We need a solar powered monitoring buoy for the coastal institutes we work with. It lies on a chain in open coastal water, measures weather and water quality, and radios the data ashore. They want about twenty a year, at a middle price: a solid research tool, neither a throwaway nor a showpiece.

It goes out on a small workboat, so keep it under 1.35 m wide and 300 kg, and let it draw no more than 1.3 m. The tide may drag the whole float under on its chain. Design for a 6 kN pull, coming from up to 30 degrees off straight down. It must swing freely with the tide and come upright by itself after a wave has laid it flat. Chain and sinker are chosen for each site and aren't yours. Electronics to IP67, and if the energy store can give off gas, ventilate it to the standard that applies.

The instruments are fixed. The weather station is 75 mm across, screws onto a 1 inch 14 TPI thread and must read wind at least 1.5 m above the water. There is a 27 mm conductivity probe, 177 mm long, and a 42 mm water sonde, 290 mm long. Both must measure at least half a metre down, and the crew must be able to change them from the deck, afloat. Everything runs on 12 V and averages 1.7 W. It has to keep going all year, including two weeks without sun. We also need a yellow flashing light that is seen from all round. Crews visit once a year, so nothing should wear out sooner.

The designer's answer:

**What the sea asks for**

Heights count from the float's underside.

1. At 30 degrees, the 6 kN pull is 5.2 kN down and 3 kN sideways. The sideways part sizes the structure under the float.
2. Two weeks at 1.7 W is 336 h × 1.7 W = 571 Wh.
3. The buoy turns on its chain, so no side can be counted on to face the sun.

**Float and weight**

4. The float is 1,200 mm across and 590 mm high, with a 9 mm polyethylene skin filled with closed-cell foam. A 3 mm steel shell of the same form has about 4.1 m² of skin and weighs 97 kg, against some 52 kg for skin and foam. That would bring the buoy to about 280 kg, and one leak would flood it.
5. My opening mass figure was 210 kg. The groups now add up to about 235 kg, an estimate to be weighed. The lower cone displaces 112 L, the band up to 230 mm gives 95 L, and well, cage and ballast give about 25 L. Together that is 232 L, or 238 kg of sea water, so the buoy floats about 230 mm deep.
6. Three steel discs, 43 kg together, lie on the cage floor at -660 mm. Hung directly under the well they would sit 320 mm higher and cost 43 × 0.32 / 235 = 59 mm of metacentric height, out of an estimated 400 mm.
7. Two 35 Ah lead batteries stand one above the other in a sealed well through the float, both below the waterline. In the collar on deck they would sit 640 mm higher and cost another 57 mm. The collar has only 122 mm of headroom for a 165 mm battery.

**Keeping the chain's pull out of the plastic**

8. A cage of four 35 mm square legs carries the mooring lug. The alternative is one 2 inch pipe under the well. It would see 3 kN × 460 mm = 1.4 kN m, about 150 MPa, and its root would be the 1.9 mm skin that keeps the batteries dry.
9. Pipe braces form a V in three faces. Only the aft face resists a pull to left or right: 3 kN / (2 sin 10°) = 8.6 kN in each brace. On 127 mm² that is 68 MPa, against 205 MPa for 316 stainless, and by Johnson's formula the brace buckles at about 20 kN.
10. Four M16 tie rods join cage and deck plate, each tightened to 25 kN. The worst rod gains 1.3 kN from the direct pull and 3 kN × 707 mm / 590 mm = 3.6 kN from the tilting moment, so the joint stays closed. Spacer tubes take the preload at 25 kN / 271 mm² = 92 MPa. A sponge pad keeps the float pressed up against the deck plate.
11. Under the lug hang a shackle and a swivel, each rated at 2 t against 0.6 t of pull. They give roll, pitch and endless yaw. No axis is driven. Bronze bushes carry the shackle's bolt at 6,000 / (19 × 25) = 13 MPa.

**Sun, wind and light above deck**

12. Four 10 W panels face four ways. In low sun they give 1 to 1.4 times one panel's output at any heading. Two 20 W panels back to back would fall to almost nothing when edge-on.
13. The mast is 4 inch aluminium pipe. It weighs 2.5 kg, where stainless would weigh 7.3 kg high above the water. Its 108 mm bore also hides the well's two standpipes. Their valves stand forward of the middle to leave room for the leads, and so need 101 mm; a 3½ inch pipe is only 101.6 mm outside.
14. An acetal sheet and phenolic sleeves part the aluminium mast from the stainless lid. One strap earths it.
15. The whip antenna stands on a stem that passes through the middle of the beacon. The weather station stands beside it on a cranked arm, with its wind gap 1.75 m above the water.

**Batteries that must breathe, electronics that must not**

16. IEC 62485-2 asks 0.05 × 6 cells × 8 mA/Ah × 70 Ah = 168 L/h for these batteries on boost charge, or openings of 4.7 cm². Each standpipe has 5.5 cm². They end 240 mm apart in height, so warm air leaves by the taller one. Float valves shut them under water. In a dead calm the flow is only about 110 L/h by estimate, so the charger must lose its boost charge, still 14.4 V in the model, and stay at its float voltage of 13.6 V, where the standard's 1 mA/Ah asks 0.05 × 6 × 1 × 70 = 21 L/h.
17. All boards but the beacon's sit in a bought IP67 box in the collar. The lid's O-ring is squeezed by 22%, and the screws' blind holes lie outside it.

**Instruments changed from the deck**

18. Probe and sonde stand in polyethylene pipes that run through the float and open on deck. Brackets on the cage would mean lifting the buoy. With one cross bolt out, the lead draws up keeper and instrument.

**Making twenty a year**

- Float: rotomoulded, since its simple two-part mould suits this number. The bore has 2 degrees of draft each way from the waist. Pipe holes are routed and grooved for their welds.
- Cage, collar, lid and mast: laser-cut or plasma-cut plate and sawn tube, welded, with no tooling of their own. Seal faces are machined after welding, which would pull them out of flat.
- Well: a rolled tube with a spun bottom.
- Ballast: flame-cut and galvanised.
- Beacon, bosses and sleeves: turned.
- Bought: panels, batteries, instruments, antennas, enclosure, modem, valves, shackle, swivel, lifting eyes, spreader and slings.

**Leads**

- Seven leads run down inside the mast, leave it aft and plug into the lid through windows in the mast's foot.
- Under the lid, eight leads lie in service loops on the box, so the lid can be set down beside the hatch.
- Battery leads rise in a conduit to a fuse block. Each battery also has a fuse on its terminal.

**Assembly and service**

1. Weld the cage, press in the bushes, bolt on ballast and anodes, and lay the pad.
2. Weld the pipes into the float, foam it and lower it onto the cage. Drop in the spacer tubes.
3. Lower the well through the float, tighten the tie rods and fit the lifting eyes.
4. Lower in the battery rack, then fit the electronics box. Plug in the lid's leads and close the lid.
5. Fit out the mast, lower it over the standpipes, bolt it down and plug it in.
6. Drop in the instruments, then fit shackle and swivel.

For battery service, the mast is unplugged and lifted off, the lid opened and the box unplugged. The rack of about 27 kg then comes out by two handles.

**Check against the brief**

- Width 1.35 m: met, 1,200 mm.
- Mass 300 kg: about 235 kg by estimate, to be weighed.
- Draught 1.3 m: 918 + 230 = 1,148 mm by calculation, to be confirmed afloat.
- 6 kN at 30 degrees: braces, tie rods and mooring hardware hold by calculation. Legs, lug, cage floor and top, deck plate and welds are to be tested.
- Float dragged under: not shown. Valves, lid and well are to be tested under water, to a depth and time to be asked of the buyer; the gas that gathers behind shut valves has to be worked out.
- Free swing: met, with endless yaw and at least 65 degrees of tilt each way.
- Self-righting: estimated up to 140 degrees, to be tested.
- Wind at 1.5 m: met, 1.75 m, on the 1 inch 14 TPI thread.
- Data ashore: an LTE, Wi-Fi and UHF modem is drawn; its range is to be tested at each site.
- Water sensors at 0.5 m: met, 0.65 m at the upper edge of their openings.
- Instruments changed afloat: possible from the deck by layout; drawing them up past a year's growth is to be tested.
- Two weeks without sun: not shown. New, warm batteries give 840 Wh / 1.7 W = 494 h. Cold, age and a charge held at float voltage may together take 32% of that before it falls short of 336 h; their loss has to be worked out and tested, and larger batteries fitted if it is more.
- All year on sun: an estimated 64 Wh a day against 41 Wh used, to be tested in winter.
- Light seen all round: to be tested. The sensor arm and three rod aerials stand beside the lens and dim four sectors; if one is too dark, they must move farther out. The yellow LEDs aren't in the model yet.
- IP67: the bought enclosure is rated; the assembled box, lid and beacon are to be tested.
- Ventilation: missed. The pipes' bores meet the standard's area, but not the 2 m it asks between openings in one wall; the free area of the valves and their flame screens is to be checked. Before release a hose must carry the inlet round the electronics box and through new openings in the shelves to the well's bottom, opposite the outlet. Its way past the lid's service loops, its coupling to the lid and the calm flow through this longer inlet, against the 21 L/h asked at float voltage, have to be worked out. The winter charge and two-week reserve are to be tested at that voltage.
- Yearly visits: the anodes last an estimated sixteen months, to be tested. Wear of bushes, shackle and swivel and fatigue of the welds have to be worked out.
- Middle price: not costed.

Some weak spots stay open. Lifting needs a 700 mm spreader, because slings to one hook would bear on the panels. Glass or the buoy itself could then fall on the crew, so a spreader and two 2 m slings, rated at 1 t for the lift of about 235 kg, go out with every buoy. Slings of that length hold the spreader above the whip. The beacon's gaskets lose part of their squeeze in hard frost; what is left has to be worked out, and thicker ones fitted if it is too little. The ballast's split pins fit only while the disc stack is at most 0.5 mm thinner or 3.5 mm thicker than nominal; a thinner one needs a second washer under each nut, which isn't drawn. The model still lacks the inlet hose with its openings in the shelves, the beacon's yellow LEDs, and the spreader and slings.



design.py (build123d, millimetres) builds the pieces and their assembly, and ends with product, the parts list, where each made piece names the folder of its shop programs. Its other words: bodies: what moves as one, the first standing still; joins: how the copies of a body hold; joints: a tree, each at 0 in the pose drawn; holds_by: the pair that keeps a setting, or hand, or load; cables: drawn only; order: each copy with the way it comes from, and how far; show: about six seconds of the product at work; stands: false if it is held, hung or bolted down; mounted: what a wall, door or bench holds; set: formed after fitting; slack: loose by nature, but captive; yearly: how many are made in a year; spec: the ratings, loads, sizes and flows of such a product; drives: what moves each axis; balances: it walks, flies, swims or balances. Part 1 of 3:

FILE: design.py
"""Moored solar monitoring buoy with a 1.2 m float.

Heights count from the float's underside. The hull swings on a shackle and a swivel under its cage.
"""
from math import cos, radians, sin, tan

from build123d import *


# Stock sheet and plate
T2, T3, T5, T6, T8, T10, T13, T16, T19, T25 = 1.9, 3.04, 4.76, 6.35, 7.94, 9.53, 12.7, 15.88, 19.05, 25.4
EDGE_BREAK, PLASMA_BREAK, LEAST_WINDOW = 0.5, 1, 40  # chamfers on the plates' outlines, and on their windows from that width

# Metric fasteners: ISO 4017, 4032, 4762, 7045, 7089 and 10511
CLEAR = {3: 3.4, 4: 4.5, 5: 5.5, 6: 6.6, 8: 9, 10: 11, 16: 17.5}
PITCH = {3: 0.5, 4: 0.7, 5: 0.8, 6: 1, 8: 1.25, 10: 1.5, 16: 2}
HEX_HEAD = {6: (10, 4), 8: (13, 5.3), 10: (16, 6.4), 16: (24, 10)}  # across flats, height
NUT_H = {6: 5.2, 8: 6.8, 16: 14.8}
WASHER = {6: (6.4, 12, 1.6), 8: (8.4, 16, 1.6), 10: (10.5, 20, 2), 16: (17, 30, 3)}  # bore, outside, thickness
PAN_HEAD = {3: (5.6, 2.4), 4: (8, 3.1)}
GLAND_THREAD, GLAND_H, GLAND_STUB, FINE = 12, 22, 8, 1.5  # M12 x 1.5 cable gland
FLAT_SEAL_T, FLAT_SEAL_SET = 1.5, 1.2  # flat rubber seals, squeezed 20%

# Float
FLOAT_R, FLOAT_H, WAIST_Z = 600, 590, 320  # the mould parts at the waist
BAND_R, BAND_H = 593, 350  # the slightly barrelled side
BASE_R, DECK_R, SHOULDER_FILLET, CHINE_FILLET, FACE_FILLET = 390, 365, 25, 60, 120
FLOAT_WALL = 9
BORE_R, FLOAT_DRAFT, MOUTH_FILLET = 141, 2, 16  # radius at the waist, degrees, radius
WELD_GROOVE = 5  # a 45 degree groove round each pipe, which its weld fills
FOAM_SHRINK = 1  # the foam draws back from the polyethylene as it cures
FILL_D, FILL_R, PLUG_D, PLUG_SHANK, PLUG_HEAD_D, PLUG_HEAD_H = 25, 320, 24.9, 8, 36, 3
TIE_R, TIE_D, TIE_LENGTH, TIE_TOPS = 295, 16, 675, (623, 620)  # through a lock nut, and under a lifting eye; tightened to 80 N m, 25 kN
PAD_T, PAD_SET, PAD_HOLE = 20, 14, 34  # sponge under the float, squeezed 30%, which follows 2 mm of heat and creep
SPACER_D, SPACER_WALL, SPACER_LENGTH = 31.75, 3, FLOAT_H + PAD_SET  # yields at 55 kN
POST_D, POST_FOOT_D, POST_FOOT_H, POST_H, EYE_SHANK, EYE_R, EYE_BAR = 32, 42, 10, 48, 24, 25, 14

# Instrument tubes of SDR 11 polyethylene pipe, welded through the float and open on deck; their walls are the middle of the pipe's tolerance
PORT_R, PIPE_PLAY, TUBE_END, TUBE_TOP, LOCK_Z = 280, 0.3, -690, 608, 599
GUARD_D, GUARD_WALL, GUARD_LEAST_BORE = 42.2, 4.1, 33.4  # 1 1/4 inch pipe, which also lines the tie rods' ways
SONDE_TUBE_D, SONDE_TUBE_WALL, SONDE_LEAST_BORE = 60.3, 5.8, 48  # 2 inch pipe
KEEPER_D, KEEPER_WALL = 26.7, 2.7  # 3/4 inch pipe
KEEPER_SLOT = (12, 7)  # the deck bolt passes wherever the pipe's bore lets the keeper sit on its instrument
PROBE_D, PROBE_LENGTH, PROBE_CONE, PROBE_NECK = 27, 177, 25, 10
SONDE_D, SONDE_LENGTH, SONDE_SHOULDER, SONDE_CONE, SONDE_NECK = 42.2, 290, 260, 8, 18
STOP_Z, GUARD_HOLE, SONDE_HOLE, FLOW_Z, FLOW_PITCH, FLOW_ROWS = -470, 12, 20, -445, 30, 4  # the sensors stand 140 above the ballast
CENTRING_H, CENTRING_PLAY, CENTRING_TIGHT = 20, 3, 0.7  # sleeves of hard polyurethane, 55 Shore D; the play is that in the least bore, with the sleeve stretched on
CENTRING_LIP, CENTRING_RAMP = 1, 4
PROBE_SLEEVES, SONDE_SLEEVES = (-402, -340, 555), (-402, -235, 555)
INSTRUMENT_Z, INSTRUMENT_LEAD_D = STOP_Z + 3, 5
PROBE_KEEPER_Z = INSTRUMENT_Z + PROBE_LENGTH - PROBE_CONE * (KEEPER_D - 2 * KEEPER_WALL - PROBE_NECK) / (PROBE_D - PROBE_NECK)
SONDE_KEEPER_Z = INSTRUMENT_Z + SONDE_SHOULDER + SONDE_CONE * (SONDE_D - GUARD_D + 2 * GUARD_WALL) / (SONDE_D - SONDE_NECK)
PROBE_AT, SONDE_AT = (0, -PORT_R), (0, PORT_R)
CLIP_R, CLIP_REACH, CLIP_T = 256, 16, 1  # the clips of the probe's lead on deck

# Cage
LEG, LEG_WALL, LEG_CORNER, LEG_XY = 34.925, 3, 5, 172
CAGE_TOP_R, CAGE_BORE_R, EAR_W, CAGE_TOP_Z = 240, 180, 80, -PAD_SET - T10
FLOOR_Z, FLOOR_W, FLOOR_CORNER, STAY_RIM, STAY_PLAY = -660, 400, 14, 14, 2
LEG_DRAIN, BRACE_DRAIN = 12, 8
RAIL_W, RAIL_Z, ANODE_PITCH = 35, (-400, -510), 180
RAIL_LENGTH, LEG_LENGTH = 2 * LEG_XY - LEG, CAGE_TOP_Z - FLOOR_Z
BRACE_D, BRACE_WALL, BRACE_LEAN, BRACE_FOOT, BRACED = 21.3, 2.1, 10, 19, (90, 180, 270)  # a V in each face but the front
BRACE_LENGTH = LEG_LENGTH / cos(radians(BRACE_LEAN))
LUG_W, LUG_END_H, LUG_DROP, LUG_R, LUG_HOLE = 370, 20, 55, 32, 25
RIB_LENGTH, RIB_H, RIB_END_H = 175, 28, 10
BALLAST_D, BALLAST_DISCS, BALLAST_BOLT = 304, 3, 110
BALLAST_PIN = 104  # from the bolt's head to its split pin, which leaves room for the discs' zinc and rolling tolerance
BALLAST_BOLTS = [(75, -75), (-75, 75)]
ANODE_D, ANODE_H = 70, 20  # four of them last sixteen months
CABLE_TIE_Z, CABLE_TIE_W, CABLE_TIE_T, LINE_D = -100, 4.8, 1.3, 6

# Mooring: 16 mm dee shackle and jaw-and-eye swivel
SHACKLE_BAR, SHACKLE_PIN, SHACKLE_W, SHACKLE_EYE, SHACKLE_DROP = 16, 19, 27, 17, 60
JAW_W, JAW_GAP, JAW_DEPTH, JAW_H, SWIVEL_EYE_R, SWIVEL_EYE_DROP = 42, 18, 34, 62, 28, 39
SHACKLE_GRIP, BOLT_SHOULDER, BOLT_END, CASTLE_SLOT = SHACKLE_W + 2 * SHACKLE_EYE, 0.3, 22, 15.5
BUSH_BORE, BUSH_FLANGE_D, BUSH_FLANGE_H, BUSH_LENGTH, BUSH_TIGHT = 19.4, 40, 5, 7.5, 0.06
PITCH_Z = FLOOR_Z - T6 - LUG_DROP
ROLL_Z = PITCH_Z - SHACKLE_DROP
FLOAT_Z = JAW_H + SWIVEL_EYE_DROP + SWIVEL_EYE_R + SHACKLE_BAR / 2 - ROLL_Z  # the float's underside above the floor

# Well and collar
WELL_D, WELL_END, WELL_TOP, WELL_PLAY, DISH_FLAT_R = 273, -160, 594, 0.4, 35  # its top stands in the deck plate's bore
DISH_KNUCKLE = WELL_D / 2 - T2 - DISH_FLAT_R
DECK_PLATE_R, DECK_TOP = 236, FLOAT_H + T8
COLLAR_D, COLLAR_TOP = 460, 750
LID_R, LID_TOP, LAND_R, SKIM = 222, 728, 186.5, 1  # sunk into the collar; its land is skimmed after welding
LID_Z = LID_TOP - T8
SEAT_Z = LID_Z + SKIM
RING_D, RING_BORE, RING_H, RING_LEAD_IN, GUTTER_R, GUTTER_DEPTH = 453.6, 376, 18, 1, 219.5, 5
SCUPPER, SCUPPER_CORNER, SCUPPER_TURNS = (22, 12), 3, (-75, -45, 45, 75)  # from aft; their sills lie level with the gutter
SCUPPER_Z = SEAT_Z - GUTTER_DEPTH + SCUPPER[1] / 2
LID_BOLT_R, LID_BOLTS, LID_THREAD, LID_DRILLED = 211, 12, 13.5, 15.5  # the holes lie outside the seal, and their flat floors keep the well shut
DOWEL_D, DOWEL_LENGTH, DOWEL_SEAT, DOWEL_DEPTH, DOWEL_TURNS = 6, 20, 5.98, 11, (0, 150)  # the lid fits one way only
SEAL_BORE, SEAL_CORD, GROOVE_W, GROOVE_DEPTH = 388, 5, 6.8, 3.9  # face seal, squeezed 22%
BOSS_D, BOSS_H, BOSS_SPIGOT, BOSS_THREAD, BOSS_DRILLED = 24, 20, 18, 19.5, 22
SOCKET_THREAD, SOCKET_STUB, SOCKET_FLAT, SOCKET_H, SOCKET_NOSE, PLUG_H = 16, 12, 7, 6, 9, 42
SOCKET_GROUP, SOCKET_ROOM = [(100, 0), (112, -40), (142, 0), (112, 40)], 16  # along and across each aft diagonal
PORT_TURN, PORT_Z, PORT_BOSS_D, PORT_BOSS_H, PORT_SPIGOT, PORT_SPIGOT_H, PORT_HOLE = 25, 650, 28, 8, 22, 4, 22.4  # the instruments' sockets, aft on the collar
SERVICE_XY, SERVICE_WINDOW, SWITCH_HOLE, SWITCH_D, SWITCH_DEPTH, SWITCH_BUSH = 81, 50, 22.3, 36, 30, 16
VENT_AT, SWITCH_AT = (SERVICE_XY, -SERVICE_XY), (-SERVICE_XY, -SERVICE_XY)

# Air passes through the well by two standpipes in the mast, whose grommets air it in turn. For 6 cells of 70 Ah on boost charge,
# IEC 62485-2 asks 168 L/h, or an inlet and an outlet of 4.7 cm2 each; a pipe has 5.5. The tall one is also the lid's grip
AIR_PIPE_D, AIR_PIPE_BORE, AIR_PIPE_HOLE, AIR_PIPE_Z = 33.7, 26.5, 34, LID_Z - 5  # 1 inch pipe
AIR_PIPES, INLET_TOP, OUTLET_TOP = [(-22, -15), (22, -15)], 860, 1100
AIR_THREAD, AIR_PITCH, AIR_THREADED = 33.25, 2.309, 22  # G1
BREATHER_D, BREATHER_H, BREATHER_SOCKET, BREATHER_WALL, BREATHER_PORT = 48, 64, 16, 4, (18, 14)

# Battery rack and tray
BATTERY, TERMINAL_XY, TERMINAL_DROP, TERMINAL_H, TERMINAL_THREAD = (195, 130, 165), (82, 52), 16, 6, 10  # U1 case
SHELF_D, SHELF_T, SHELF_POCKET, SHELF_PLAY, SHELF_Z, SHELF_LEAD_IN = 260, 15, 5, 1.5, -140, (6, 3)  # 4.6 a side in the well; chamfers below and above
SHELF_WAY, WAY_Y, POCKET_CORNER, TRAY_WAY = 26, 100, 7, 30
SHELF_STEP = SHELF_T - SHELF_POCKET + BATTERY[2]
SHELF_TOP = SHELF_Z + 2 * SHELF_STEP + SHELF_T
CONDUIT_D, CONDUIT_WALL, CONDUIT_PLAY, CONDUIT_LENGTH = 40, 1.9, 0.4, DECK_TOP - SHELF_TOP + SHELF_POCKET
SNUBBER_D, SNUBBER_H = 40, 12
RACK_GRID, RACK_ROD, RACK_TOP = (120, 196), 770, 615
TRAY_R, STUD_R, STUD_TURNS, STUD_LENGTH, TRAY_TOP = 180, 162, (52, 135, 225, 315), 16, DECK_TOP + T5  # one stud is off the pattern, so the compass keeps its heading
GAS_SLOT, GAS_SLOT_Y = (70, 24), -110
HANDLE_X, HANDLE_W, HANDLE_H, HANDLE_D, HANDLE_THREAD, SINK_D = 152, 120, 50, 10, 12, 11.2
FUSE_BLOCK, FUSE_Y, BLOCK_SCREWS, DRYER, DRYER_AT = (64, 36, 32), 146, 80, (56, 40, 8), (72, 25)

# Electronics box and boards, from the middle of the box's underside
BOX, BOX_WALL, BOX_SPLIT, BOX_CORNER, BOX_POSTS = (240, 160, 75), 3, 62, 9, (222, 142)
BOX_FEET, SCREW_FOOT_T, COVER_THREAD, CHASSIS_THREAD = (212, 176), 4, 14, 9.5
BOX_PORT_Z, BOX_PITCH, BOX_FIRST_X, BOX_HOLE_PLAY = 48, 26, -91, 0.2
PANEL_NUT = {SOCKET_THREAD: (19, 5), GLAND_THREAD: (15, 3)}  # the lock nuts inside its wall: across flats, height
BOX_FRONT = {name: BOX_FIRST_X + k * BOX_PITCH for k, name in enumerate(("switch", "solar", "beacon", "weather", "link", "whip", "cell", "diversity"))}
BOX_BACK, BOX_GLAND_X = {"probe": -36, "sonde": 36}, {"battery": -90, "sensor": -66}
CHASSIS, CHASSIS_Z, CHASSIS_SCREWS = (208, 136), 11, (150, 84)
STANDOFF_D, STANDOFF_H, BOARD_T, BOARD_HOLE, BOARD_INSET, BOARD_CORNER = 4.2, 8, 1.6, 3.2, 4.5, 3
BOARD_Z = CHASSIS_Z + STANDOFF_H
CHARGER, CHARGER_AT = (84, 54), (-60, 39)
LOGGER, LOGGER_AT = (110, 74), (-47, -28)
MODEM, MODEM_AT, MODEM_H = (70, 110), (67, 8), 12
COMPASS, COMPASS_AT, COMPASS_H = (30, 30), (2, 44), 6
CHARGER_PORTS = {"switch": (-78, 20), "solar": (-54, 19), "load": (-34, 19), "battery": (-90, 46), "sensor": (-66, 59)}
LOGGER_PORTS = {"probe": (-86, -44), "sonde": (-86, -22), "beacon": (-86, 0), "supply": (-42, -1),
                "compass": (-16, 0), "modem": (-6, -22), "weather": (-6, -44)}
MODEM_DATA, MODEM_RF = (46, 0), {name: (48 + 12 * k, -26) for k, name in enumerate(("link", "whip", "cell", "diversity"))}

# Mast
MAST_D, MAST_WALL, MAST_TOP = 114.3, 3, 1610  # 4 inch schedule 10 pipe
FOOT_R, FOOT_BOLT_R, FOOT_BOLTS, FOOT_HOLE, ISOLATOR_T, DRAIN_W = 200, 170, 8, 13.3, 1.5, 14
FOOT_Z = LID_TOP + ISOLATOR_T
MAST_Z = FOOT_Z + T8
SLEEVE_D, SLEEVE_BORE, SLEEVE_LENGTH, SLEEVE_FLANGE_D, SLEEVE_FLANGE_H = 13, 10.3, 7, 22, 2
GUSSET_R, GUSSET_H, GUSSET_NOSE, GUSSET_SNIPE = 194, 205, 4, 10
MAST_HOLE, MAST_DRAIN, MAST_DRAIN_AT = 32, 8, (45, MAST_Z + 14)  # its grommets pass a plug; the drain's bearing and height
AFT_DIAGONALS, EXIT_Z, EARTH_AT = (45, 135), 835, (22, 186)  # where the leads leave the mast, and its earth screw

# Solar head
HEAD_TURN, HEAD_Z = 20, 1185
PANEL_W, PANEL_H, PANEL_DEPTH, PANEL_RIM, PANEL_GLASS, PANEL_SUNK, PANEL_LAP = 350, 330, 50, 11, 4, 2.5, 6
CELL, CELL_GAP, CELL_COUNT, RIBBON_W, RIBBONS, CELL_T = (156, 12.2), 2.2, (2, 18), 2, 3, 0.5
CELLS_Z = PANEL_H / 2 - 6  # the white margin is wider on top, where the bus runs
PANEL_BOX, PANEL_BOX_Z = (90, 22, 60), 150
PANEL_R, PANEL_HOLE, PANEL_STUD = PANEL_W / 2 + 2, 8, 40  # the frames' back edges all but meet
PANEL_BOLT_R, PANEL_BOLT_X, ARM_W, ARM_R, HEAD_BORE = 200, 90, 36, 215, MAST_D + 0.3
ROOF_Z = HEAD_Z + PANEL_H
JUNCTION, JUNCTION_X, JUNCTION_SCREWS, JUNCTION_THREAD, JUNCTION_GLAND = (76, 76, 45), 122, 56, 13, 15
JUNCTION_PORTS = [(-22, 0), (22, 22), (0, 22), (22, -22), (0, -22)]  # the outlet, then one for each panel
ROD_AERIAL_LENGTH, ROD_AERIAL_LEAN, ROD_AERIAL_STUD, ROD_AERIAL_HOLE = 245, 10, 20, 10.5
ROOF_AERIALS = [(152, 90), (152, -90)]
FME_THREAD, FME_NOSE, FME_D, FME_H = 8, 8, 10, 24  # the aerials' slim plugs pass the beacon's stem
MAST_HOLES = [(HEAD_TURN, 1390), (-135, 1550), (180, 1550), *[(turn, EXIT_Z) for turn in AFT_DIAGONALS]]  # bearing and height of the cable grommets

# Masthead
FLANGE_R, FLANGE_BORE, FLANGE_TOP = 80, 84, MAST_TOP + T13
TONGUE_W, AERIAL_EAR_W, AERIAL_EAR_Y = 62, 32, 93
BEACON_BOLT_R, BEACON_RIM_H, BEACON_BASE_H, BEACON_GLAND_R = 71, 8, 16, 30
LENS_D, LENS_BORE, LENS_H, LENS_SPIGOT, GASKET_T, GASKET_SET = 127, 114.3, 42, 113.6, 2, 1.6
GASKET_D, GASKET_BORE, GASKET_SHORE = 123, 115, 40  # narrow rings of soft EPDM, Shore A, which the cap's nut squeezes 20%
LENS_Z = FLANGE_TOP + BEACON_RIM_H + GASKET_SET
CAP_Z = LENS_Z + LENS_H + GASKET_SET
CAP_D, CAP_RIM_H, CAP_SPIGOT_H, CAP_H, CAP_TOP_D, CAP_BORE = 130, 4, 4, 49, 50, 25.7
CAP_NUT, CAP_NUT_H = 34, 8  # 20 N m on it draws the cap down to the stem's shoulder
FERRULE_Z = CAP_Z + CAP_H + CAP_NUT_H
MARINE_THREAD, MARINE_PITCH, MARINE_LENGTH = 25.4, 1.814, 20  # 1 inch 14 TPI marine mount
STEM_D, STEM_BORE, STEM_THREAD, STEM_RELIEF, STEM_STUB = 34, 12, 20, 17.8, 23
SPANNER_HOLE, SPANNER_DEPTH, SPANNER_Z = 5, 5, 14  # for a pin spanner
HUB_H, STEM_CORD, FOOT_RECESS, CAP_RECESS = 8, 2, (25.4, 1.6), (28.6, 2.7)  # diameter and depth for the stem's O-rings, squeezed 20%
CAP_LEAD_IN, CAP_LEAD_ANGLE, CAP_LEAD_ROUND = 2, 20, 0.3  # length, degrees and edge radius of the recess's mouth, ISO 3601-2
CAP_MOUTH_D, CAP_RECESS_DEPTH = CAP_RECESS[0] + 2 * CAP_LEAD_IN * tan(radians(CAP_LEAD_ANGLE)), CAP_LEAD_IN + CAP_RECESS[1]
SEAL_STEP_D = CAP_RECESS[0] - 0.4  # the stem's step, which holds the cap's O-ring above the lead-in
BEACON_FLOOR_Z = FLANGE_TOP + BEACON_BASE_H
HUB_TOP = BEACON_BASE_H + HUB_H
STEM_Z = FLANGE_TOP + HUB_TOP
STEM_H = CAP_Z - CAP_SPIGOT_H - STEM_Z
STEM_TOP, STEM_THREADED = FERRULE_Z + MARINE_LENGTH - STEM_Z, MARINE_LENGTH + CAP_NUT_H + 3
LED_BOARD_D, LED_BOARD_BORE, LED_POST_R, LED_POST_H, LED_POST_THREAD, LED_POST_DRILLED = 100, 36, 26, 12, 8, 10
FERRULE_D, FERRULE_H = 31, 90
WHIP_D, WHIP_TIP_D, WHIP_LENGTH = 16, 11, 580
ARM_D, ARM_WALL, ARM_LEAN, ARM_BEND_R, ARM_RISE, ARM_UPRIGHT = 33.7, 4.5, 30, 85, 90, 38  # 1 inch heavy pipe
ARM_X, ARM_Y, ARM_WAY, ARM_SCREWS = -18, -102, 22, (8, 24)
ARM_SEAT, ARM_SEAT_H = 25, 34  # drilled and reamed, so that the pipe's own bore doesn't matter
POLE_OFFSET = ARM_RISE * sin(radians(ARM_LEAN)) + ARM_BEND_R * (1 - cos(radians(ARM_LEAN)))
ARM_H = ARM_RISE * cos(radians(ARM_LEAN)) + ARM_BEND_R * sin(radians(ARM_LEAN)) + ARM_UPRIGHT
POLE_BORE, POLE_SPIGOT, POLE_SPIGOT_H, POLE_COLLAR_D, POLE_COLLAR_H, POLE_H = 19, 24.9, 32, 31, 4, 135
STATION_D, STATION_NECK_D, STATION_NECK_H, STATION_BODY_H, STATION_GAP, STATION_H = 75, 36, 45, 42, 11, 152
STATION_NUT_D, STATION_NUT_H, STATION_STEP_D, STATION_SEAM = 40, 18, 58, 1

ON_Z = (Align.CENTER, Align.CENTER, Align.MIN)
UNDER_Z = (Align.CENTER, Align.CENTER, Align.MAX)
QUARTERS = (0, 90, 180, 270)


def polar(radius, count, start=0):
    """Points evenly spaced on a circle."""
    return [(radius * cos(radians(start + 360 * k / count)), radius * sin(radians(start + 360 * k / count))) for k in range(count)]


def turned(point, degrees):
    return tuple(Vector(point).rotate(Axis.Z, degrees))[:2]


def grid(size, at=(0, 0)):
    """The four corners of a rectangle."""
    return [(at[0] + i * size[0] / 2, at[1] + j * size[1] / 2) for i in (-1, 1) for j in (-1, 1)]


def board_holes(size, at=(0, 0)):
    return grid((size[0] - 2 * BOARD_INSET, size[1] - 2 * BOARD_INSET), at)


TIES, STUDS = polar(TIE_R, 4, 45), [turned((STUD_R, 0), turn) for turn in STUD_TURNS]
FLOAT_WAYS = [([*TIES, PROBE_AT], GUARD_D), ([SONDE_AT], SONDE_TUBE_D)]
DOWELS, HANDLE_HOLES = [turned((LID_BOLT_R, 0), turn) for turn in DOWEL_TURNS], grid((2 * HANDLE_X, HANDLE_W))
FILL_HOLES = [(FILL_R, 0), (-FILL_R, 0)]
BRACE_DRAINS = [turned((side * BRACE_FOOT, -LEG_XY), turn) for turn in BRACED for side in (-1, 1)]
LID_HOLES, FOOT_HOLES = polar(LID_BOLT_R, LID_BOLTS, 15), polar(FOOT_BOLT_R, FOOT_BOLTS, 22.5)
SOCKET_AT = {name: turned(point, turn) for turn, names in zip(AFT_DIAGONALS, (("whip", "diversity", "cell", "link"), ("beacon", "weather", None, "solar")))
             for name, point in zip(names, SOCKET_GROUP) if name}
SOCKETS = list(SOCKET_AT.values())
PANEL_HOLES = [*grid((2 * PANEL_BOLT_X, 2 * PANEL_BOLT_R)), *grid((2 * PANEL_BOLT_R, 2 * PANEL_BOLT_X))]
JUNCTION_HOLES = [(JUNCTION_X, side * JUNCTION_SCREWS / 2) for side in (-1, 1)]
TRAY_THREADS = [*[(side * BLOCK_SCREWS / 2, FUSE_Y) for side in (-1, 1)], *grid(BOX_FEET)]
BOX_HOLES = [(-1, BOX_FRONT, SOCKET_THREAD), (1, BOX_BACK, SOCKET_THREAD), (1, BOX_GLAND_X, GLAND_THREAD)]
STANDOFFS = [*board_holes(CHARGER, CHARGER_AT), *board_holes(LOGGER, LOGGER_AT), *board_holes(MODEM, MODEM_AT), *board_holes(COMPASS, COMPASS_AT)[::3]]
BEACON_BOLTS, LED_POSTS = polar(BEACON_BOLT_R, 3, 60), polar(LED_POST_R, 3, 60)


def half_section(*points):
    """A sketch of (radius, height) corners, to be revolved about Z."""
    with BuildSketch(Plane.XZ) as section:
        with BuildLine():
            Polyline(*points, close=True)
        make_face()
    return section.sketch


def ring_section(outside, bore):
    with BuildSketch() as section:
        Circle(outside / 2)
        Circle(bore / 2, mode=Mode.SUBTRACT)
    return section.sketch


def hexagon(across_flats, z=0):
    with BuildSketch(Plane.XY.offset(z)) as section:
        RegularPolygon(across_flats / 2, 6, major_radius=False)
    return section.sketch


def rims(face, least):
    """A plate's outline, and its windows and holes from the least width on."""
    return [wire for wire in face.wires() if wire.bounding_box().size.X > least - 0.1]


def rim_edges(plate, least=LEAST_WINDOW):
    faces = plate.faces().sort_by(Axis.Z)
    return [edge for face in (faces[0], faces[-1]) for wire in rims(face, least) for edge in wire.edges()]


# ---------------------------------------------------------------- Float

def float_section(inset=0):
    """Half the float: flat base, lower cone, barrelled band, shoulder, deck and waisted bore."""
    chine, shoulder, draft = WAIST_Z - BAND_H / 2, WAIST_Z + BAND_H / 2, tan(radians(FLOAT_DRAFT))
    with BuildSketch(Plane.XZ) as section:
        with BuildLine():
            ThreePointArc((BAND_R, chine), (FLOAT_R, WAIST_Z), (BAND_R, shoulder))
            Polyline((BAND_R, shoulder), (DECK_R, FLOAT_H), (BORE_R + (FLOAT_H - WAIST_Z) * draft, FLOAT_H),
                     (BORE_R, WAIST_Z), (BORE_R + WAIST_Z * draft, 0), (BASE_R, 0), (BAND_R, chine))
        make_face()
        fillet([v for v in section.vertices() if DECK_R - 1 < v.X < BASE_R + 1], FACE_FILLET)
        for z, radius in ((chine, CHINE_FILLET), (shoulder, SHOULDER_FILLET)):
            fillet(section.vertices().sort_by_distance((BAND_R, z, 0))[0], radius)
        fillet([v for v in section.vertices() if BORE_R + 1 < v.X < PORT_R], MOUTH_FILLET)
        if inset:
            offset(amount=-inset)
    return section.sketch


def float_body(inset=0):
    """The float as a solid, or the room that lies so far inside its skin."""
    with BuildPart() as body:
        revolve(float_section(inset))
    return body.part


def make_float_shell():
    outside, room = float_body(), float_body(FLOAT_WALL)
    with BuildPart() as shell:
        add(outside)
        add(room, mode=Mode.SUBTRACT)
        for points, d in FLOAT_WAYS:  # routed through both skins and grooved, for pipes that are welded in
            r = (d + PIPE_PLAY) / 2
            with Locations(*points), Locations(Pos(0, 0, FLOAT_H), Rot(180, 0, 0)):
                CounterSinkHole(r, r + WELD_GROOVE, FLOAT_H / 4, counter_sink_angle=90)
        with Locations(*FILL_HOLES):  # one to pour the foam, one to vent
            Hole(FILL_D / 2, 2 * FLOAT_WALL)
    return shell.part


def make_foam_core():  # bought as resin and foamed in the shell
    room = float_body(FLOAT_WALL + FOAM_SHRINK)
    with BuildPart() as foam:
        add(room)
        for points, d in FLOAT_WAYS:
            with Locations(*points):
                Hole(d / 2 + FOAM_SHRINK)
    return foam.part


def make_fill_plug():  # spin-welded
    r, head = PLUG_D / 2, PLUG_HEAD_D / 2
    with BuildPart() as plug:
        revolve(half_section((0, -PLUG_HEAD_H), (head, -PLUG_HEAD_H), (head, 0), (r, 0), (r, PLUG_SHANK - 1), (r - 1, PLUG_SHANK), (0, PLUG_SHANK)))
    return plug.part


def make_liner():  # a tie rod's way, welded in the grooves of both skins; only the beads' crowns are dressed flush
    with BuildPart() as liner:
        extrude(ring_section(GUARD_D, GUARD_D - 2 * GUARD_WALL), FLOAT_H)
    return liner.part


def make_spacer_tube():  # sawn to the foamed float as measured, plus the squeezed pad; it takes the tie rod's preload
    with BuildPart() as tube:
        extrude(ring_section(SPACER_D, SPACER_D - 2 * SPACER_WALL), SPACER_LENGTH)
    return tube.part


def make_float_pad():  # presses the float up against the deck plate
    with BuildPart() as pad:
        extrude(eared_ring(CAGE_TOP_R, CAGE_BORE_R, PAD_HOLE), PAD_T)
    return pad.part


def deck_pipe(d, wall, flow_hole):
    """A pipe from the cage's floor up to the deck, with holes for M6 cross bolts, and holes at the sensors that the sea flows through."""
    with BuildPart() as pipe:
        extrude(ring_section(d, d - 2 * wall), TUBE_TOP - TUBE_END)
        with Locations(Plane.YZ), Locations(*[(0, z - TUBE_END) for z in (STOP_Z, LOCK_Z)]):
            Hole(CLEAR[6] / 2)
        for row in range(FLOW_ROWS):
            with Locations(Plane.YZ if row % 2 else Plane.XZ), Locations((0, FLOW_Z + row * FLOW_PITCH - TUBE_END)):
                Hole(flow_hole / 2)
    return pipe.part


def make_guard_tube():
    return deck_pipe(GUARD_D, GUARD_WALL, GUARD_HOLE)


def make_sonde_tube():
    return deck_pipe(SONDE_TUBE_D, SONDE_TUBE_WALL, SONDE_HOLE)


def keeper(d, wall, start):
    """A pipe that stands on its instrument and keeps it from lifting; with the deck bolt out of its slot, the lead draws both up."""
    with BuildPart() as pipe:
        extrude(ring_section(d, d - 2 * wall), TUBE_TOP - start)
        with BuildSketch(Plane.YZ), Locations((0, LOCK_Z - start)):
            SlotOverall(*KEEPER_SLOT, rotation=90)
        extrude(amount=d, both=True, mode=Mode.SUBTRACT)
    return pipe.part


def make_probe_keeper():
    return keeper(KEEPER_D, KEEPER_WALL, PROBE_KEEPER_Z)


def make_sonde_keeper():
    return keeper(GUARD_D, GUARD_WALL, SONDE_KEEPER_Z)


def sleeve_diameters(least_bore, d):
    """A centring sleeve's bore, lips and crown before it is stretched on."""
    bore = d - CENTRING_TIGHT
    return bore, bore + 2 * CENTRING_LIP, least_bore - CENTRING_PLAY - CENTRING_TIGHT


def centring_sleeve(least_bore, d):
    """A ring with ramped ends, stretched over an instrument or its keeper; the water passes round it."""
    bore, lip, crown = (size / 2 for size in sleeve_diameters(least_bore, d))
    with BuildPart() as sleeve:
        revolve(half_section((bore, 0), (lip, 0), (crown, CENTRING_RAMP), (crown, CENTRING_H - CENTRING_RAMP), (lip, CENTRING_H), (bore, CENTRING_H)))
    return sleeve.part


def make_probe_sleeve():
    return centring_sleeve(GUARD_LEAST_BORE, PROBE_D)


def make_sonde_sleeve():
    return centring_sleeve(SONDE_LEAST_BORE, SONDE_D)


# ---------------------------------------------------------------- Cage

def eared_ring(radius, bore_r, hole=CLEAR[TIE_D]):
    """A ring with four ears for the tie rods."""
    with BuildSketch() as outline:
        Circle(radius)
        for turn in (45, 135):
            SlotCenterToCenter(2 * TIE_R, EAR_W, rotation=turn)
        fillet([v for v in outline.vertices() if abs(Vector(v).length - radius) < 0.1], 20)
        Circle(bore_r, mode=Mode.SUBTRACT)
        with Locations(*TIES):
            Circle(hole / 2, mode=Mode.SUBTRACT)
    return outline.sketch


def make_cage_top():
    with BuildPart() as plate:
        extrude(eared_ring(CAGE_TOP_R, CAGE_BORE_R), T10)
        chamfer(rim_edges(plate), EDGE_BREAK)
        with Locations(*grid((2 * LEG_XY, 2 * LEG_XY))):  # vents of the legs
            Hole(5)
    return plate.part


def make_cage_floor():  # its two tongues steady the instrument tubes
    with BuildPart() as plate:
        with BuildSketch():
            RectangleRounded(FLOOR_W, FLOOR_W, FLOOR_CORNER)
            for (x, y), d in ((PROBE_AT, GUARD_D), (SONDE_AT, SONDE_TUBE_D)):
                SlotCenterPoint((x, y / 2), (x, y), d + 2 * STAY_RIM)
                with Locations((x, y)):
                    Circle((d + STAY_PLAY) / 2, mode=Mode.SUBTRACT)
        extrude(amount=T6)
        with Locations(*BALLAST_BOLTS):
            Hole(CLEAR[16] / 2)
        with Locations(*grid((2 * LEG_XY, 2 * LEG_XY))):
            Hole(LEG_DRAIN / 2)
        with Locations(*BRACE_DRAINS):
            Hole(BRACE_DRAIN / 2)
        chamfer(rim_edges(plate, LEG_DRAIN), EDGE_BREAK)
    return plate.part


def make_leg():
    with BuildPart() as leg:
        with BuildSketch():
            RectangleRounded(LEG, LEG, LEG_CORNER)
            RectangleRounded(LEG - 2 * LEG_WALL, LEG - 2 * LEG_WALL, LEG_CORNER - LEG_WALL, mode=Mode.SUBTRACT)
        extrude(amount=LEG_LENGTH)
    return leg.part


def make_brace():  # mitred to the floor and the top; the braces take the chain's side pull
    level_cut = Plane.XY.rotated((0, -BRACE_LEAN, 0))
    with BuildPart() as brace:
        extrude(ring_section(BRACE_D, BRACE_D - 2 * BRACE_WALL), BRACE_LENGTH + BRACE_D, both=True)
        split(bisect_by=level_cut)
        split(bisect_by=level_cut.offset(LEG_LENGTH), keep=Keep.BOTTOM)
    return brace.part


def make_rail():  # takes two anodes
    with BuildPart() as rail:
        with BuildSketch():
            Rectangle(RAIL_LENGTH, RAIL_W)
        extrude(amount=T5)
        chamfer(rim_edges(rail), EDGE_BREAK)
        with GridLocations(ANODE_PITCH, 0, 2, 1):
            Hole(CLEAR[8] / 2)
    return rail.part


def make_mooring_lug():  # a beam across the floor with the eye in its middle
    with BuildPart() as lug:
        with BuildSketch():
            with BuildLine():
                eye = CenterArc((0, 0), LUG_R, 200, 140)
                knee = (LUG_R + 12, LUG_DROP - 2 * LUG_END_H)
                Polyline(eye @ 1, knee, (LUG_W / 2, LUG_DROP - LUG_END_H), (LUG_W / 2, LUG_DROP), (-LUG_W / 2, LUG_DROP),
                         (-LUG_W / 2, LUG_DROP - LUG_END_H), (-knee[0], knee[1]), eye @ 0)
            make_face()
        extrude(amount=T16)
        chamfer(rim_edges(lug), PLASMA_BREAK)
        Hole(LUG_HOLE / 2)
    return lug.part


def make_floor_rib():
    with BuildPart() as rib:
        with BuildSketch():
            Polygon((0, -GUSSET_SNIPE), (0, -RIB_H), (RIB_LENGTH, -RIB_END_H), (RIB_LENGTH, 0), (GUSSET_SNIPE, 0), align=None)
        extrude(amount=T8)
    return rib.part


def make_lug_bush():  # bronze wear bush, pressed in from each side; it leads the anodes' current on to shackle and swivel
    bore, seat, flange = BUSH_BORE / 2, (LUG_HOLE + BUSH_TIGHT) / 2, BUSH_FLANGE_D / 2
    with BuildPart() as bush:
        revolve(half_section((bore, -BUSH_FLANGE_H), (flange, -BUSH_FLANGE_H), (flange, 0), (seat, 0), (seat, BUSH_LENGTH - 0.5),
                             (seat - 0.5, BUSH_LENGTH), (bore, BUSH_LENGTH)))
    return bush.part


def make_ballast_disc():
    with BuildPart() as disc:
        Cylinder(BALLAST_D / 2, T25, align=ON_Z)
        with Locations(*BALLAST_BOLTS):
            Hole(CLEAR[16] / 2)
    return disc.part


# ---------------------------------------------------------------- Well and collar

def make_well_tube():
    with BuildPart() as tube:
        extrude(ring_section(WELL_D, WELL_D - 2 * T2), WELL_TOP - WELL_END)
    return tube.part


def make_well_bottom():
    """A deep dished end; the origin is the middle of its inner flat."""
    with BuildPart() as dish:
        with BuildSketch(Plane.XZ):
            with BuildLine():
                inner = CenterArc((DISH_FLAT_R, DISH_KNUCKLE), DISH_KNUCKLE, -90, 90)
                outer = CenterArc((DISH_FLAT_R, DISH_KNUCKLE), DISH_KNUCKLE + T2, -90, 90)
                Polyline(inner @ 0, (0, 0), (0, -T2), outer @ 0)
                Line(inner @ 1, outer @ 1)
            make_face()
        revolve()
    return dish.part


def make_deck_plate():  # the collar's floor
    with BuildPart() as plate:
        extrude(eared_ring(DECK_PLATE_R, (WELL_D + WELL_PLAY) / 2), T8)
        chamfer(rim_edges(plate), EDGE_BREAK)
    return plate.part


def make_eye_post():  # welded to an ear; the tie rod screws in from below, and the lifting eye seats fully on top
    bore, r, foot = TIE_D / 2, POST_D / 2, POST_FOOT_D / 2
    with BuildPart() as post:
        revolve(half_section((bore, 0), (foot, 0), (foot, POST_FOOT_H / 2), (r, POST_FOOT_H), (r, POST_H), (bore, POST_H)))
    return post.part


def on_collar(turn, z):
    """A place on the collar's outside, so many degrees from aft, with Z pointing outward."""
    return Rot(0, 0, turn) * Pos(0, COLLAR_D / 2, z) * Rot(-90, 0, 0)


def make_collar_wall():
    with BuildPart() as wall:
        extrude(ring_section(COLLAR_D, COLLAR_D - 2 * T3), COLLAR_TOP - DECK_TOP)
        chamfer(wall.faces().sort_by(Axis.Z)[-1].edges(), EDGE_BREAK)
        with BuildSketch(*[Plane(on_collar(turn, SCUPPER_Z - DECK_TOP)) for turn in SCUPPER_TURNS]):
            RectangleRounded(*SCUPPER, SCUPPER_CORNER)
        extrude(amount=-2 * T3, mode=Mode.SUBTRACT)
        with Locations(*[on_collar(turn, PORT_Z - DECK_TOP) for turn in (PORT_TURN, -PORT_TURN)]):
            Hole(PORT_HOLE / 2, 2 * T3)
    return wall.part


def make_port_boss():  # a flat seat for an instrument's socket, welded into the collar
    bore, spigot, r = SOCKET_THREAD / 2, PORT_SPIGOT / 2, PORT_BOSS_D / 2
    with BuildPart() as boss:
        revolve(half_section((bore, -PORT_SPIGOT_H), (spigot - 0.5, -PORT_SPIGOT_H), (spigot, 0.5 - PORT_SPIGOT_H), (spigot, 0), (r, 0), (r, PORT_BOSS_H), (bore, PORT_BOSS_H)))
    return boss.part


def make_collar_ring():  # the lid's seat, raised over a gutter, with the seal's groove and blind threads
    bore, r = RING_BORE / 2, RING_D / 2
    with BuildPart() as ring:
        revolve(half_section((bore, -RING_H), (r, -RING_H), (r, -GUTTER_DEPTH), (GUTTER_R, -GUTTER_DEPTH), (GUTTER_R, 0), (bore + RING_LEAD_IN, 0), (bore, -RING_LEAD_IN)))
        extrude(ring_section(SEAL_BORE + 2 * GROOVE_W, SEAL_BORE), -GROOVE_DEPTH, mode=Mode.SUBTRACT)
        with Locations(*LID_HOLES):
            Hole(4, LID_THREAD)
            Hole(3.4, LID_DRILLED)
        with Locations(*DOWELS):
            Hole(DOWEL_SEAT / 2, DOWEL_DEPTH)
    return ring.part


def make_lid():
    with BuildPart() as lid:
        revolve(half_section((0, 0), (LAND_R, 0), (LAND_R, SKIM), (LID_R, SKIM), (LID_R, T8), (0, T8)))
        for points, d in ((LID_HOLES, CLEAR[8]), (DOWELS, CLEAR[DOWEL_D]), (FOOT_HOLES, BOSS_SPIGOT + 0.2), (SOCKETS, SOCKET_THREAD), (AIR_PIPES, AIR_PIPE_HOLE),
                          ([VENT_AT], GLAND_THREAD), ([SWITCH_AT], SWITCH_HOLE)):
            with Locations(*points):
                Hole(d / 2)
    return lid.part


def air_pipe(top):
    """A standpipe, welded to the lid's underside, with a G1 thread for its breather; the origin is the middle of its top."""
    bore, r, crest = AIR_PIPE_BORE / 2, AIR_PIPE_D / 2, AIR_THREAD / 2
    with BuildPart() as pipe:
        revolve(half_section((bore, 0), (crest - 1.6, 0), (crest, -1.6), (crest, -AIR_THREADED), (r, -AIR_THREADED), (r, AIR_PIPE_Z - top), (bore, AIR_PIPE_Z - top)))
    return pipe.part


def make_inlet_pipe():
    return air_pipe(INLET_TOP)


def make_outlet_pipe():
    return air_pipe(OUTLET_TOP)


def make_lid_boss():  # a blind M10 thread for a mast bolt, welded in from below
    r, spigot = BOSS_D / 2, BOSS_SPIGOT / 2
    with BuildPart() as boss:
        revolve(half_section((0, 0), (spigot - 0.5, 0), (spigot, -0.5), (spigot, -T8), (r, -T8), (r, -T8 - BOSS_H), (0, -T8 - BOSS_H)))
        Hole(5, BOSS_THREAD)
        Hole(4.25, BOSS_DRILLED)
    return boss.part


# ---------------------------------------------------------------- Battery rack and electronics

def make_shelf():  # a battery stands in its pocket, the next shelf clamps it
    r, (below, above) = SHELF_D / 2, SHELF_LEAD_IN
    with BuildPart() as shelf:
        revolve(half_section((0, 0), (r - below, 0), (r, below), (r, SHELF_T - above), (r - above, SHELF_T), (0, SHELF_T)))
        with BuildSketch(Plane.XY.offset(SHELF_T)):
            RectangleRounded(BATTERY[0] + SHELF_PLAY, BATTERY[1] + SHELF_PLAY, POCKET_CORNER)
        extrude(amount=-SHELF_POCKET, mode=Mode.SUBTRACT)
        with Locations(*grid(RACK_GRID)):
            Hole(CLEAR[8] / 2)
        with Locations((0, WAY_Y, SHELF_T)):  # the battery leads' way, and the seat of their conduit
            CounterBoreHole(SHELF_WAY / 2, (CONDUIT_D + CONDUIT_PLAY) / 2, SHELF_POCKET)
    return shelf.part


def make_conduit():  # leads the battery cables from the top shelf to the tray
    with BuildPart() as conduit:
        extrude(ring_section(CONDUIT_D, CONDUIT_D - 2 * CONDUIT_WALL), CONDUIT_LENGTH)
    return conduit.part


def make_tray():  # carries the box, and the battery rack hangs from it
    with BuildPart() as tray:
        with BuildSketch():
            Circle(TRAY_R)
            with Locations((0, GAS_SLOT_Y)):  # airs the well
                SlotOverall(*GAS_SLOT, mode=Mode.SUBTRACT)
        extrude(amount=T5)
        for points, d in ((STUDS, CLEAR[8]), (grid(RACK_GRID), CLEAR[8]), (TRAY_THREADS, 4), ([(0, WAY_Y)], TRAY_WAY)):
            with Locations(*points):
                Hole(d / 2)
        with Locations(*[Pos(x, y) * Rot(180, 0, 0) for x, y in HANDLE_HOLES]):
            CounterSinkHole(CLEAR[5] / 2, SINK_D / 2, counter_sink_angle=90)
    return tray.part


def make_chassis():
    with BuildPart() as chassis:
        with BuildSketch():
            RectangleRounded(*CHASSIS, 6)
        extrude(amount=T2)
        with Locations(*STANDOFFS):
            Hole(STANDOFF_D / 2)
        with Locations(*grid(CHASSIS_SCREWS)):
            Hole(CLEAR[4] / 2)
    return chassis.part


def bare_board(size):
    with BuildSketch() as outline:
        RectangleRounded(*size, BOARD_CORNER)
        with Locations(*board_holes(size)):
            Circle(BOARD_HOLE / 2, mode=Mode.SUBTRACT)
    return outline.sketch


def make_charger_board():
    with BuildPart() as board:
        extrude(bare_board(CHARGER), BOARD_T)
    return board.part


def make_logger_board():
    with BuildPart() as board:
        extrude(bare_board(LOGGER), BOARD_T)
    return board.part


def make_beacon_board():
    with BuildPart() as board:
        extrude(ring_section(LED_BOARD_D, LED_BOARD_BORE), BOARD_T)
        with Locations(*LED_POSTS):
            Hole(BOARD_HOLE / 2)
    return board.part


# ---------------------------------------------------------------- Mast and head

def foot_outline():
    """The mast's foot, with windows for the vent, the main switch and the two groups of plugs, which let it on one way only."""
    with BuildSketch() as outline:
        Circle(FOOT_R)
        Circle(MAST_D / 2 - MAST_WALL, mode=Mode.SUBTRACT)
        with Locations(*FOOT_HOLES):
            Circle(FOOT_HOLE / 2, mode=Mode.SUBTRACT)
        with Locations(VENT_AT, SWITCH_AT):
            Circle(SERVICE_WINDOW / 2, mode=Mode.SUBTRACT)
        with BuildSketch(mode=Mode.PRIVATE) as window:
            Polygon(*SOCKET_GROUP, align=None)
            offset(amount=SOCKET_ROOM)
        with Locations(*[Rot(0, 0, turn) for turn in AFT_DIAGONALS]):
            add(window.sketch, mode=Mode.SUBTRACT)
    return outline.sketch


def make_mast_foot():
    with BuildPart() as foot:
        extrude(foot_outline(), T8)
        chamfer(rim_edges(foot), EDGE_BREAK)
        with Locations(EARTH_AT):
            Hole(3)
    return foot.part


def make_isolating_sheet():  # parts the aluminium mast from the stainless lid
    with BuildPart() as sheet:
        extrude(foot_outline(), ISOLATOR_T)
        for turn, start in ((45, 0), *[(turn, Vector(SWITCH_AT).length) for turn in (135, 225, 315)]):  # drains of the mast's bore and of the windows
            with Locations(Rot(0, 0, turn) * Pos(start, 0)):
                Box(2 * FOOT_R, DRAIN_W, ISOLATOR_T, align=(Align.MIN, Align.CENTER, Align.MIN), mode=Mode.SUBTRACT)
    return sheet.part


def make_isolating_sleeve():
    bore, r, flange = SLEEVE_BORE / 2, SLEEVE_D / 2, SLEEVE_FLANGE_D / 2
    with BuildPart() as sleeve:
        revolve(half_section((bore, -SLEEVE_FLANGE_H), (flange, -SLEEVE_FLANGE_H), (flange, 0), (r, 0), (r, SLEEVE_LENGTH - 0.5),
                             (r - 0.5, SLEEVE_LENGTH), (bore, SLEEVE_LENGTH)))
    return sleeve.part


def on_mast(bearing, z):
    """A place on the mast's outside, with Z pointing outward."""
    return Rot(0, 0, bearing) * Pos(MAST_D / 2, 0, z) * Rot(0, 90, 0)


def make_mast_pipe():
    with BuildPart() as pipe:
        extrude(ring_section(MAST_D, MAST_D - 2 * MAST_WALL), MAST_TOP - MAST_Z)
        for holes, d in ((MAST_HOLES, MAST_HOLE), ([MAST_DRAIN_AT], MAST_DRAIN)):
            with Locations(*[on_mast(turn, z - MAST_Z) for turn, z in holes]):
                Hole(d / 2, 3 * MAST_WALL)
    return pipe.part


def make_gusset():
    width = GUSSET_R - MAST_D / 2
    with BuildPart() as gusset:
        with BuildSketch():
            Polygon((GUSSET_SNIPE, 0), (width, 0), (width, GUSSET_NOSE), (GUSSET_NOSE, GUSSET_H), (0, GUSSET_H), (0, GUSSET_SNIPE), align=None)
        extrude(amount=T8)
    return gusset.part


def make_head_floor():
    """A hub with eight arms, two under each panel; they spring to the frames' height, and spray passes between them."""
    with BuildPart() as floor:
        with BuildSketch() as outline:
            Rectangle(2 * PANEL_BOLT_X, 2 * PANEL_BOLT_X)
            with PolarLocations(PANEL_BOLT_X, 4):
                Rectangle(ARM_W, 2 * ARM_R)
            fillet(outline.vertices(), 8)
        extrude(amount=T5)
        Hole(HEAD_BORE / 2)
        with Locations(*PANEL_HOLES):
            Hole(PANEL_HOLE / 2)
        chamfer(rim_edges(floor), EDGE_BREAK)
    return floor.part


def make_head_roof():
    with BuildPart() as roof:
        with BuildSketch() as outline:
            Rectangle(PANEL_W, 2 * ARM_R)
            Rectangle(2 * ARM_R, PANEL_W)
            fillet(outline.vertices(), 5)
        extrude(amount=T5)
        for points, d in (([(0, 0)], HEAD_BORE), (PANEL_HOLES, PANEL_HOLE), (JUNCTION_HOLES, CLEAR[4]), (ROOF_AERIALS, ROD_AERIAL_HOLE)):
            with Locations(*points):
                Hole(d / 2)
        chamfer(rim_edges(roof), EDGE_BREAK)
    return roof.part

def make_top_flange():
    """The beacon's seat, with a tongue forward for the sensor arm and an ear aft for an aerial."""
    with BuildPart() as flange:
        with BuildSketch():
            Circle(FLANGE_R)
            SlotCenterPoint((ARM_X, ARM_Y / 2), (ARM_X, ARM_Y), TONGUE_W)
            SlotCenterPoint((0, AERIAL_EAR_Y / 2), (0, AERIAL_EAR_Y), AERIAL_EAR_W)
        extrude(amount=T13)
        for points, d in (([(0, 0)], FLANGE_BORE), (BEACON_BOLTS, CLEAR[6]), ([(ARM_X, ARM_Y)], ARM_WAY), ([(0, AERIAL_EAR_Y)], ROD_AERIAL_HOLE)):
            with Locations(*points):
                Hole(d / 2)
    return flange.part


def make_sensor_arm():
    """A cranked pipe; its foot is mitred to stand on the tongue."""
    lean = Vector(sin(radians(ARM_LEAN)), 0, cos(radians(ARM_LEAN)))
    start, knee, top = lean * -ARM_D, lean * ARM_RISE, Vector(POLE_OFFSET, 0, ARM_H)
    with BuildPart() as arm:
        with BuildLine() as path:
            Line(start, knee)
            bend = TangentArc(knee, top - (0, 0, ARM_UPRIGHT), tangent=lean)
            Line(bend @ 1, top)
        with BuildSketch(Plane(start, z_dir=lean)):
            Circle(ARM_D / 2)
            Circle(ARM_D / 2 - ARM_WALL, mode=Mode.SUBTRACT)
        sweep(path=path.line)
        split(bisect_by=Plane.XY)
        with Locations(top):
            Hole(ARM_SEAT / 2, ARM_SEAT_H)
        with Locations(Plane.XZ.offset(-ARM_D / 2)), Locations(*[(POLE_OFFSET, ARM_H - drop) for drop in ARM_SCREWS]):  # set screws
            Hole(2, 2 * ARM_WALL)
    return arm.part


def make_sensor_pole():
    """Turns in the arm to line the wind sensor up with the compass; its top is a 1 inch 14 TPI marine mount."""
    bore, spigot, collar, r = POLE_BORE / 2, POLE_SPIGOT / 2, POLE_COLLAR_D / 2, MARINE_THREAD / 2
    with BuildPart() as pole:
        revolve(half_section((bore, -POLE_SPIGOT_H), (spigot - 1, -POLE_SPIGOT_H), (spigot, 1 - POLE_SPIGOT_H), (spigot, 0), (collar, 0),
                             (collar, POLE_COLLAR_H), (r, 2 * POLE_COLLAR_H), (r, POLE_H - 1.5), (r - 1.5, POLE_H), (bore, POLE_H)))
    return pole.part


def make_beacon_base():
    spigot = LENS_SPIGOT / 2
    with BuildPart() as base:
        revolve(half_section((STEM_THREAD / 2, 0), (FLANGE_R, 0), (FLANGE_R, BEACON_RIM_H), (spigot, BEACON_RIM_H),
                             (spigot, BEACON_BASE_H - 1), (spigot - 1, BEACON_BASE_H), (STEM_D / 2, BEACON_BASE_H), (STEM_D / 2, HUB_TOP), (STEM_THREAD / 2, HUB_TOP)))
        chamfer(base.edges().filter_by(GeomType.CIRCLE).group_by(SortBy.RADIUS)[-1], EDGE_BREAK)
        with Locations((0, 0, HUB_TOP)):
            Hole(FOOT_RECESS[0] / 2, FOOT_RECESS[1])
        with Locations(*BEACON_BOLTS):
            Hole(CLEAR[6] / 2)
        with Locations((BEACON_GLAND_R, 0)):
            Hole(GLAND_THREAD / 2)
        with Locations((0, 0, BEACON_BASE_H)), Locations(*LED_POSTS):
            Hole(1.5, LED_POST_THREAD)
            Hole(1.25, LED_POST_DRILLED)
    return base.part


def make_beacon_lens():
    with BuildPart() as lens:
        extrude(ring_section(LENS_D, LENS_BORE), LENS_H)
    return lens.part


def make_beacon_gasket():
    with BuildPart() as gasket:
        extrude(ring_section(GASKET_D, GASKET_BORE), GASKET_T)
    return gasket.part


def make_beacon_cap():
    bore, spigot, recess, mouth = CAP_BORE / 2, LENS_SPIGOT / 2, CAP_RECESS[0] / 2, CAP_MOUTH_D / 2
    throat, floor = CAP_LEAD_IN - CAP_SPIGOT_H, CAP_RECESS_DEPTH - CAP_SPIGOT_H
    lead_in = (recess, throat), (mouth, -CAP_SPIGOT_H)  # for the greased O-ring
    with BuildPart() as cap:
        with BuildSketch(Plane.XZ) as section:
            with BuildLine():
                Polyline((bore, floor), (recess, floor), *lead_in, (spigot - 1, -CAP_SPIGOT_H), (spigot, 1 - CAP_SPIGOT_H), (spigot, 0), (CAP_D / 2, 0),
                         (CAP_D / 2, CAP_RIM_H), (CAP_TOP_D / 2, CAP_H), (bore, CAP_H), close=True)
            make_face()
            fillet([section.vertices().sort_by_distance((*corner, 0))[0] for corner in lead_in], CAP_LEAD_ROUND)
        revolve()
    return cap.part


def make_beacon_stem():  # carries the whip through the beacon; its shoulder limits the gaskets' squeeze
    bore, stub, r, top = STEM_BORE / 2, STEM_THREAD / 2, STEM_D / 2, MARINE_THREAD / 2
    step, seat = SEAL_STEP_D / 2, STEM_H + CAP_LEAD_IN
    with BuildPart() as stem:
        revolve(half_section((bore, -STEM_STUB), (stub - 1.2, -STEM_STUB), (stub, 1.2 - STEM_STUB), (stub, -3), (STEM_RELIEF / 2, -3), (STEM_RELIEF / 2, 0),
                             (r, 0), (r, STEM_H), (step, STEM_H), (step, seat), (top, seat), (top, STEM_TOP - 1.5), (top - 1.5, STEM_TOP), (bore, STEM_TOP)))
        with Locations(Plane.YZ.offset(r)), Locations((0, SPANNER_Z)):
            Hole(SPANNER_HOLE / 2, SPANNER_DEPTH)
    return stem.part


# ---------------------------------------------------------------- Bought units

def panel_pane():
    """The laminated glass, whose edge is bedded in the frame's groove."""
    inset = 2 * (PANEL_RIM - PANEL_LAP)
    with BuildPart() as pane:
        with Locations((0, PANEL_SUNK - PANEL_DEPTH, PANEL_H / 2)):
            Box(PANEL_W - inset, PANEL_GLASS, PANEL_H - inset, align=(Align.CENTER, Align.MIN, Align.CENTER))
    return pane.part


def make_panel_frame():  # the hollow extrusion is drawn solid
    """10 W module: the glass faces -Y, the origin is the middle of the frame's lower back edge."""
    pane = panel_pane()
    with BuildPart() as frame:
        Box(PANEL_W, PANEL_DEPTH, PANEL_H, align=(Align.CENTER, Align.MAX, Align.MIN))
        chamfer(frame.faces().sort_by(Axis.Y)[0].edges(), 1)
        with Locations((0, 0, PANEL_H / 2)):
            Box(PANEL_W - 2 * PANEL_RIM, 3 * PANEL_DEPTH, PANEL_H - 2 * PANEL_RIM, mode=Mode.SUBTRACT)
        add(pane, mode=Mode.SUBTRACT)
        with Locations((0, PANEL_R - PANEL_BOLT_R)), GridLocations(2 * PANEL_BOLT_X, 0, 2, 1):  # M6 rivet nuts
            Hole(3)
    return frame.part


def make_panel_laminate():
    pane, back = panel_pane(), PANEL_SUNK + PANEL_GLASS - PANEL_DEPTH
    with BuildPart() as laminate:
        add(pane)
        with Locations((0, back, PANEL_BOX_Z)):  # terminal box with its blocking diode
            Box(*PANEL_BOX, align=(Align.CENTER, Align.MIN, Align.CENTER))
    return laminate.part


def cell_ribbons():
    """Three ribbons down each string, and the bus across their ends."""
    field, pitch = CELL_COUNT[1] * (CELL[1] + CELL_GAP), CELL[0] / (RIBBONS + 1)
    with BuildSketch() as ribbons:
        with GridLocations(CELL[0] + CELL_GAP, 0, CELL_COUNT[0], 1), GridLocations(pitch, 0, RIBBONS, 1):
            Rectangle(RIBBON_W, field)
        with Locations((0, field / 2)):
            Rectangle(CELL[0] + CELL_GAP + (RIBBONS - 1) * pitch + RIBBON_W, RIBBON_W)
    return ribbons.sketch


def make_panel_cells():
    """36 cut cells in two strings, tied by their ribbons."""
    ribbons = cell_ribbons()
    with BuildPart() as cells:
        with BuildSketch(Plane.XZ.offset(PANEL_DEPTH - PANEL_SUNK)), Locations((0, CELLS_Z)):
            add(ribbons)
            with GridLocations(CELL[0] + CELL_GAP, CELL[1] + CELL_GAP, *CELL_COUNT):
                Rectangle(*CELL)
        extrude(amount=CELL_T)
    return cells.part


def make_panel_ribbons():
    outline = cell_ribbons()
    with BuildPart() as ribbons:
        with BuildSketch(Plane.XZ.offset(PANEL_DEPTH - PANEL_SUNK + CELL_T)), Locations((0, CELLS_Z)):
            add(outline)
        extrude(amount=CELL_T)
    return ribbons.part


def make_junction_box():
    with BuildPart() as box:
        Box(*JUNCTION, align=UNDER_Z)
        fillet(box.edges().filter_by(Axis.Z), 6)
        with Locations((0, 0, -JUNCTION[2])), Locations(*JUNCTION_PORTS):
            Cylinder(8, JUNCTION_GLAND, align=UNDER_Z)
        with GridLocations(0, JUNCTION_SCREWS, 1, 2):
            Hole(2, JUNCTION_THREAD)
    return box.part


def make_weather_station():
    """Ultrasonic wind sensor: the wind blows through the gap under its crown."""
    r, neck, gap = STATION_D / 2, STATION_NECK_D / 2, STATION_NECK_H + STATION_BODY_H
    nut, step = STATION_NUT_D / 2, STATION_STEP_D / 2
    with BuildPart() as station:
        revolve(half_section((0, MARINE_LENGTH), (MARINE_THREAD / 2, MARINE_LENGTH), (MARINE_THREAD / 2, 0), (neck, 0), (nut, 3), (nut, STATION_NUT_H),
                             (nut - STATION_SEAM, STATION_NUT_H), (nut - STATION_SEAM, STATION_NUT_H + STATION_SEAM), (nut, STATION_NUT_H + STATION_SEAM),
                             (step, STATION_NECK_H - 8), (step, STATION_NECK_H), (r - 2, STATION_NECK_H), (r, STATION_NECK_H + 2), (r, gap), (0, gap)))
        with Locations((0, 0, gap)), PolarLocations(r - 7, 4, 45):
            Cylinder(3, STATION_GAP, align=ON_Z)
        with Locations((0, 0, gap + STATION_GAP)):
            Cylinder(r, STATION_H - gap - STATION_GAP, align=ON_Z)
        fillet(station.edges().sort_by(Axis.Z)[-1], 9)
    return station.part
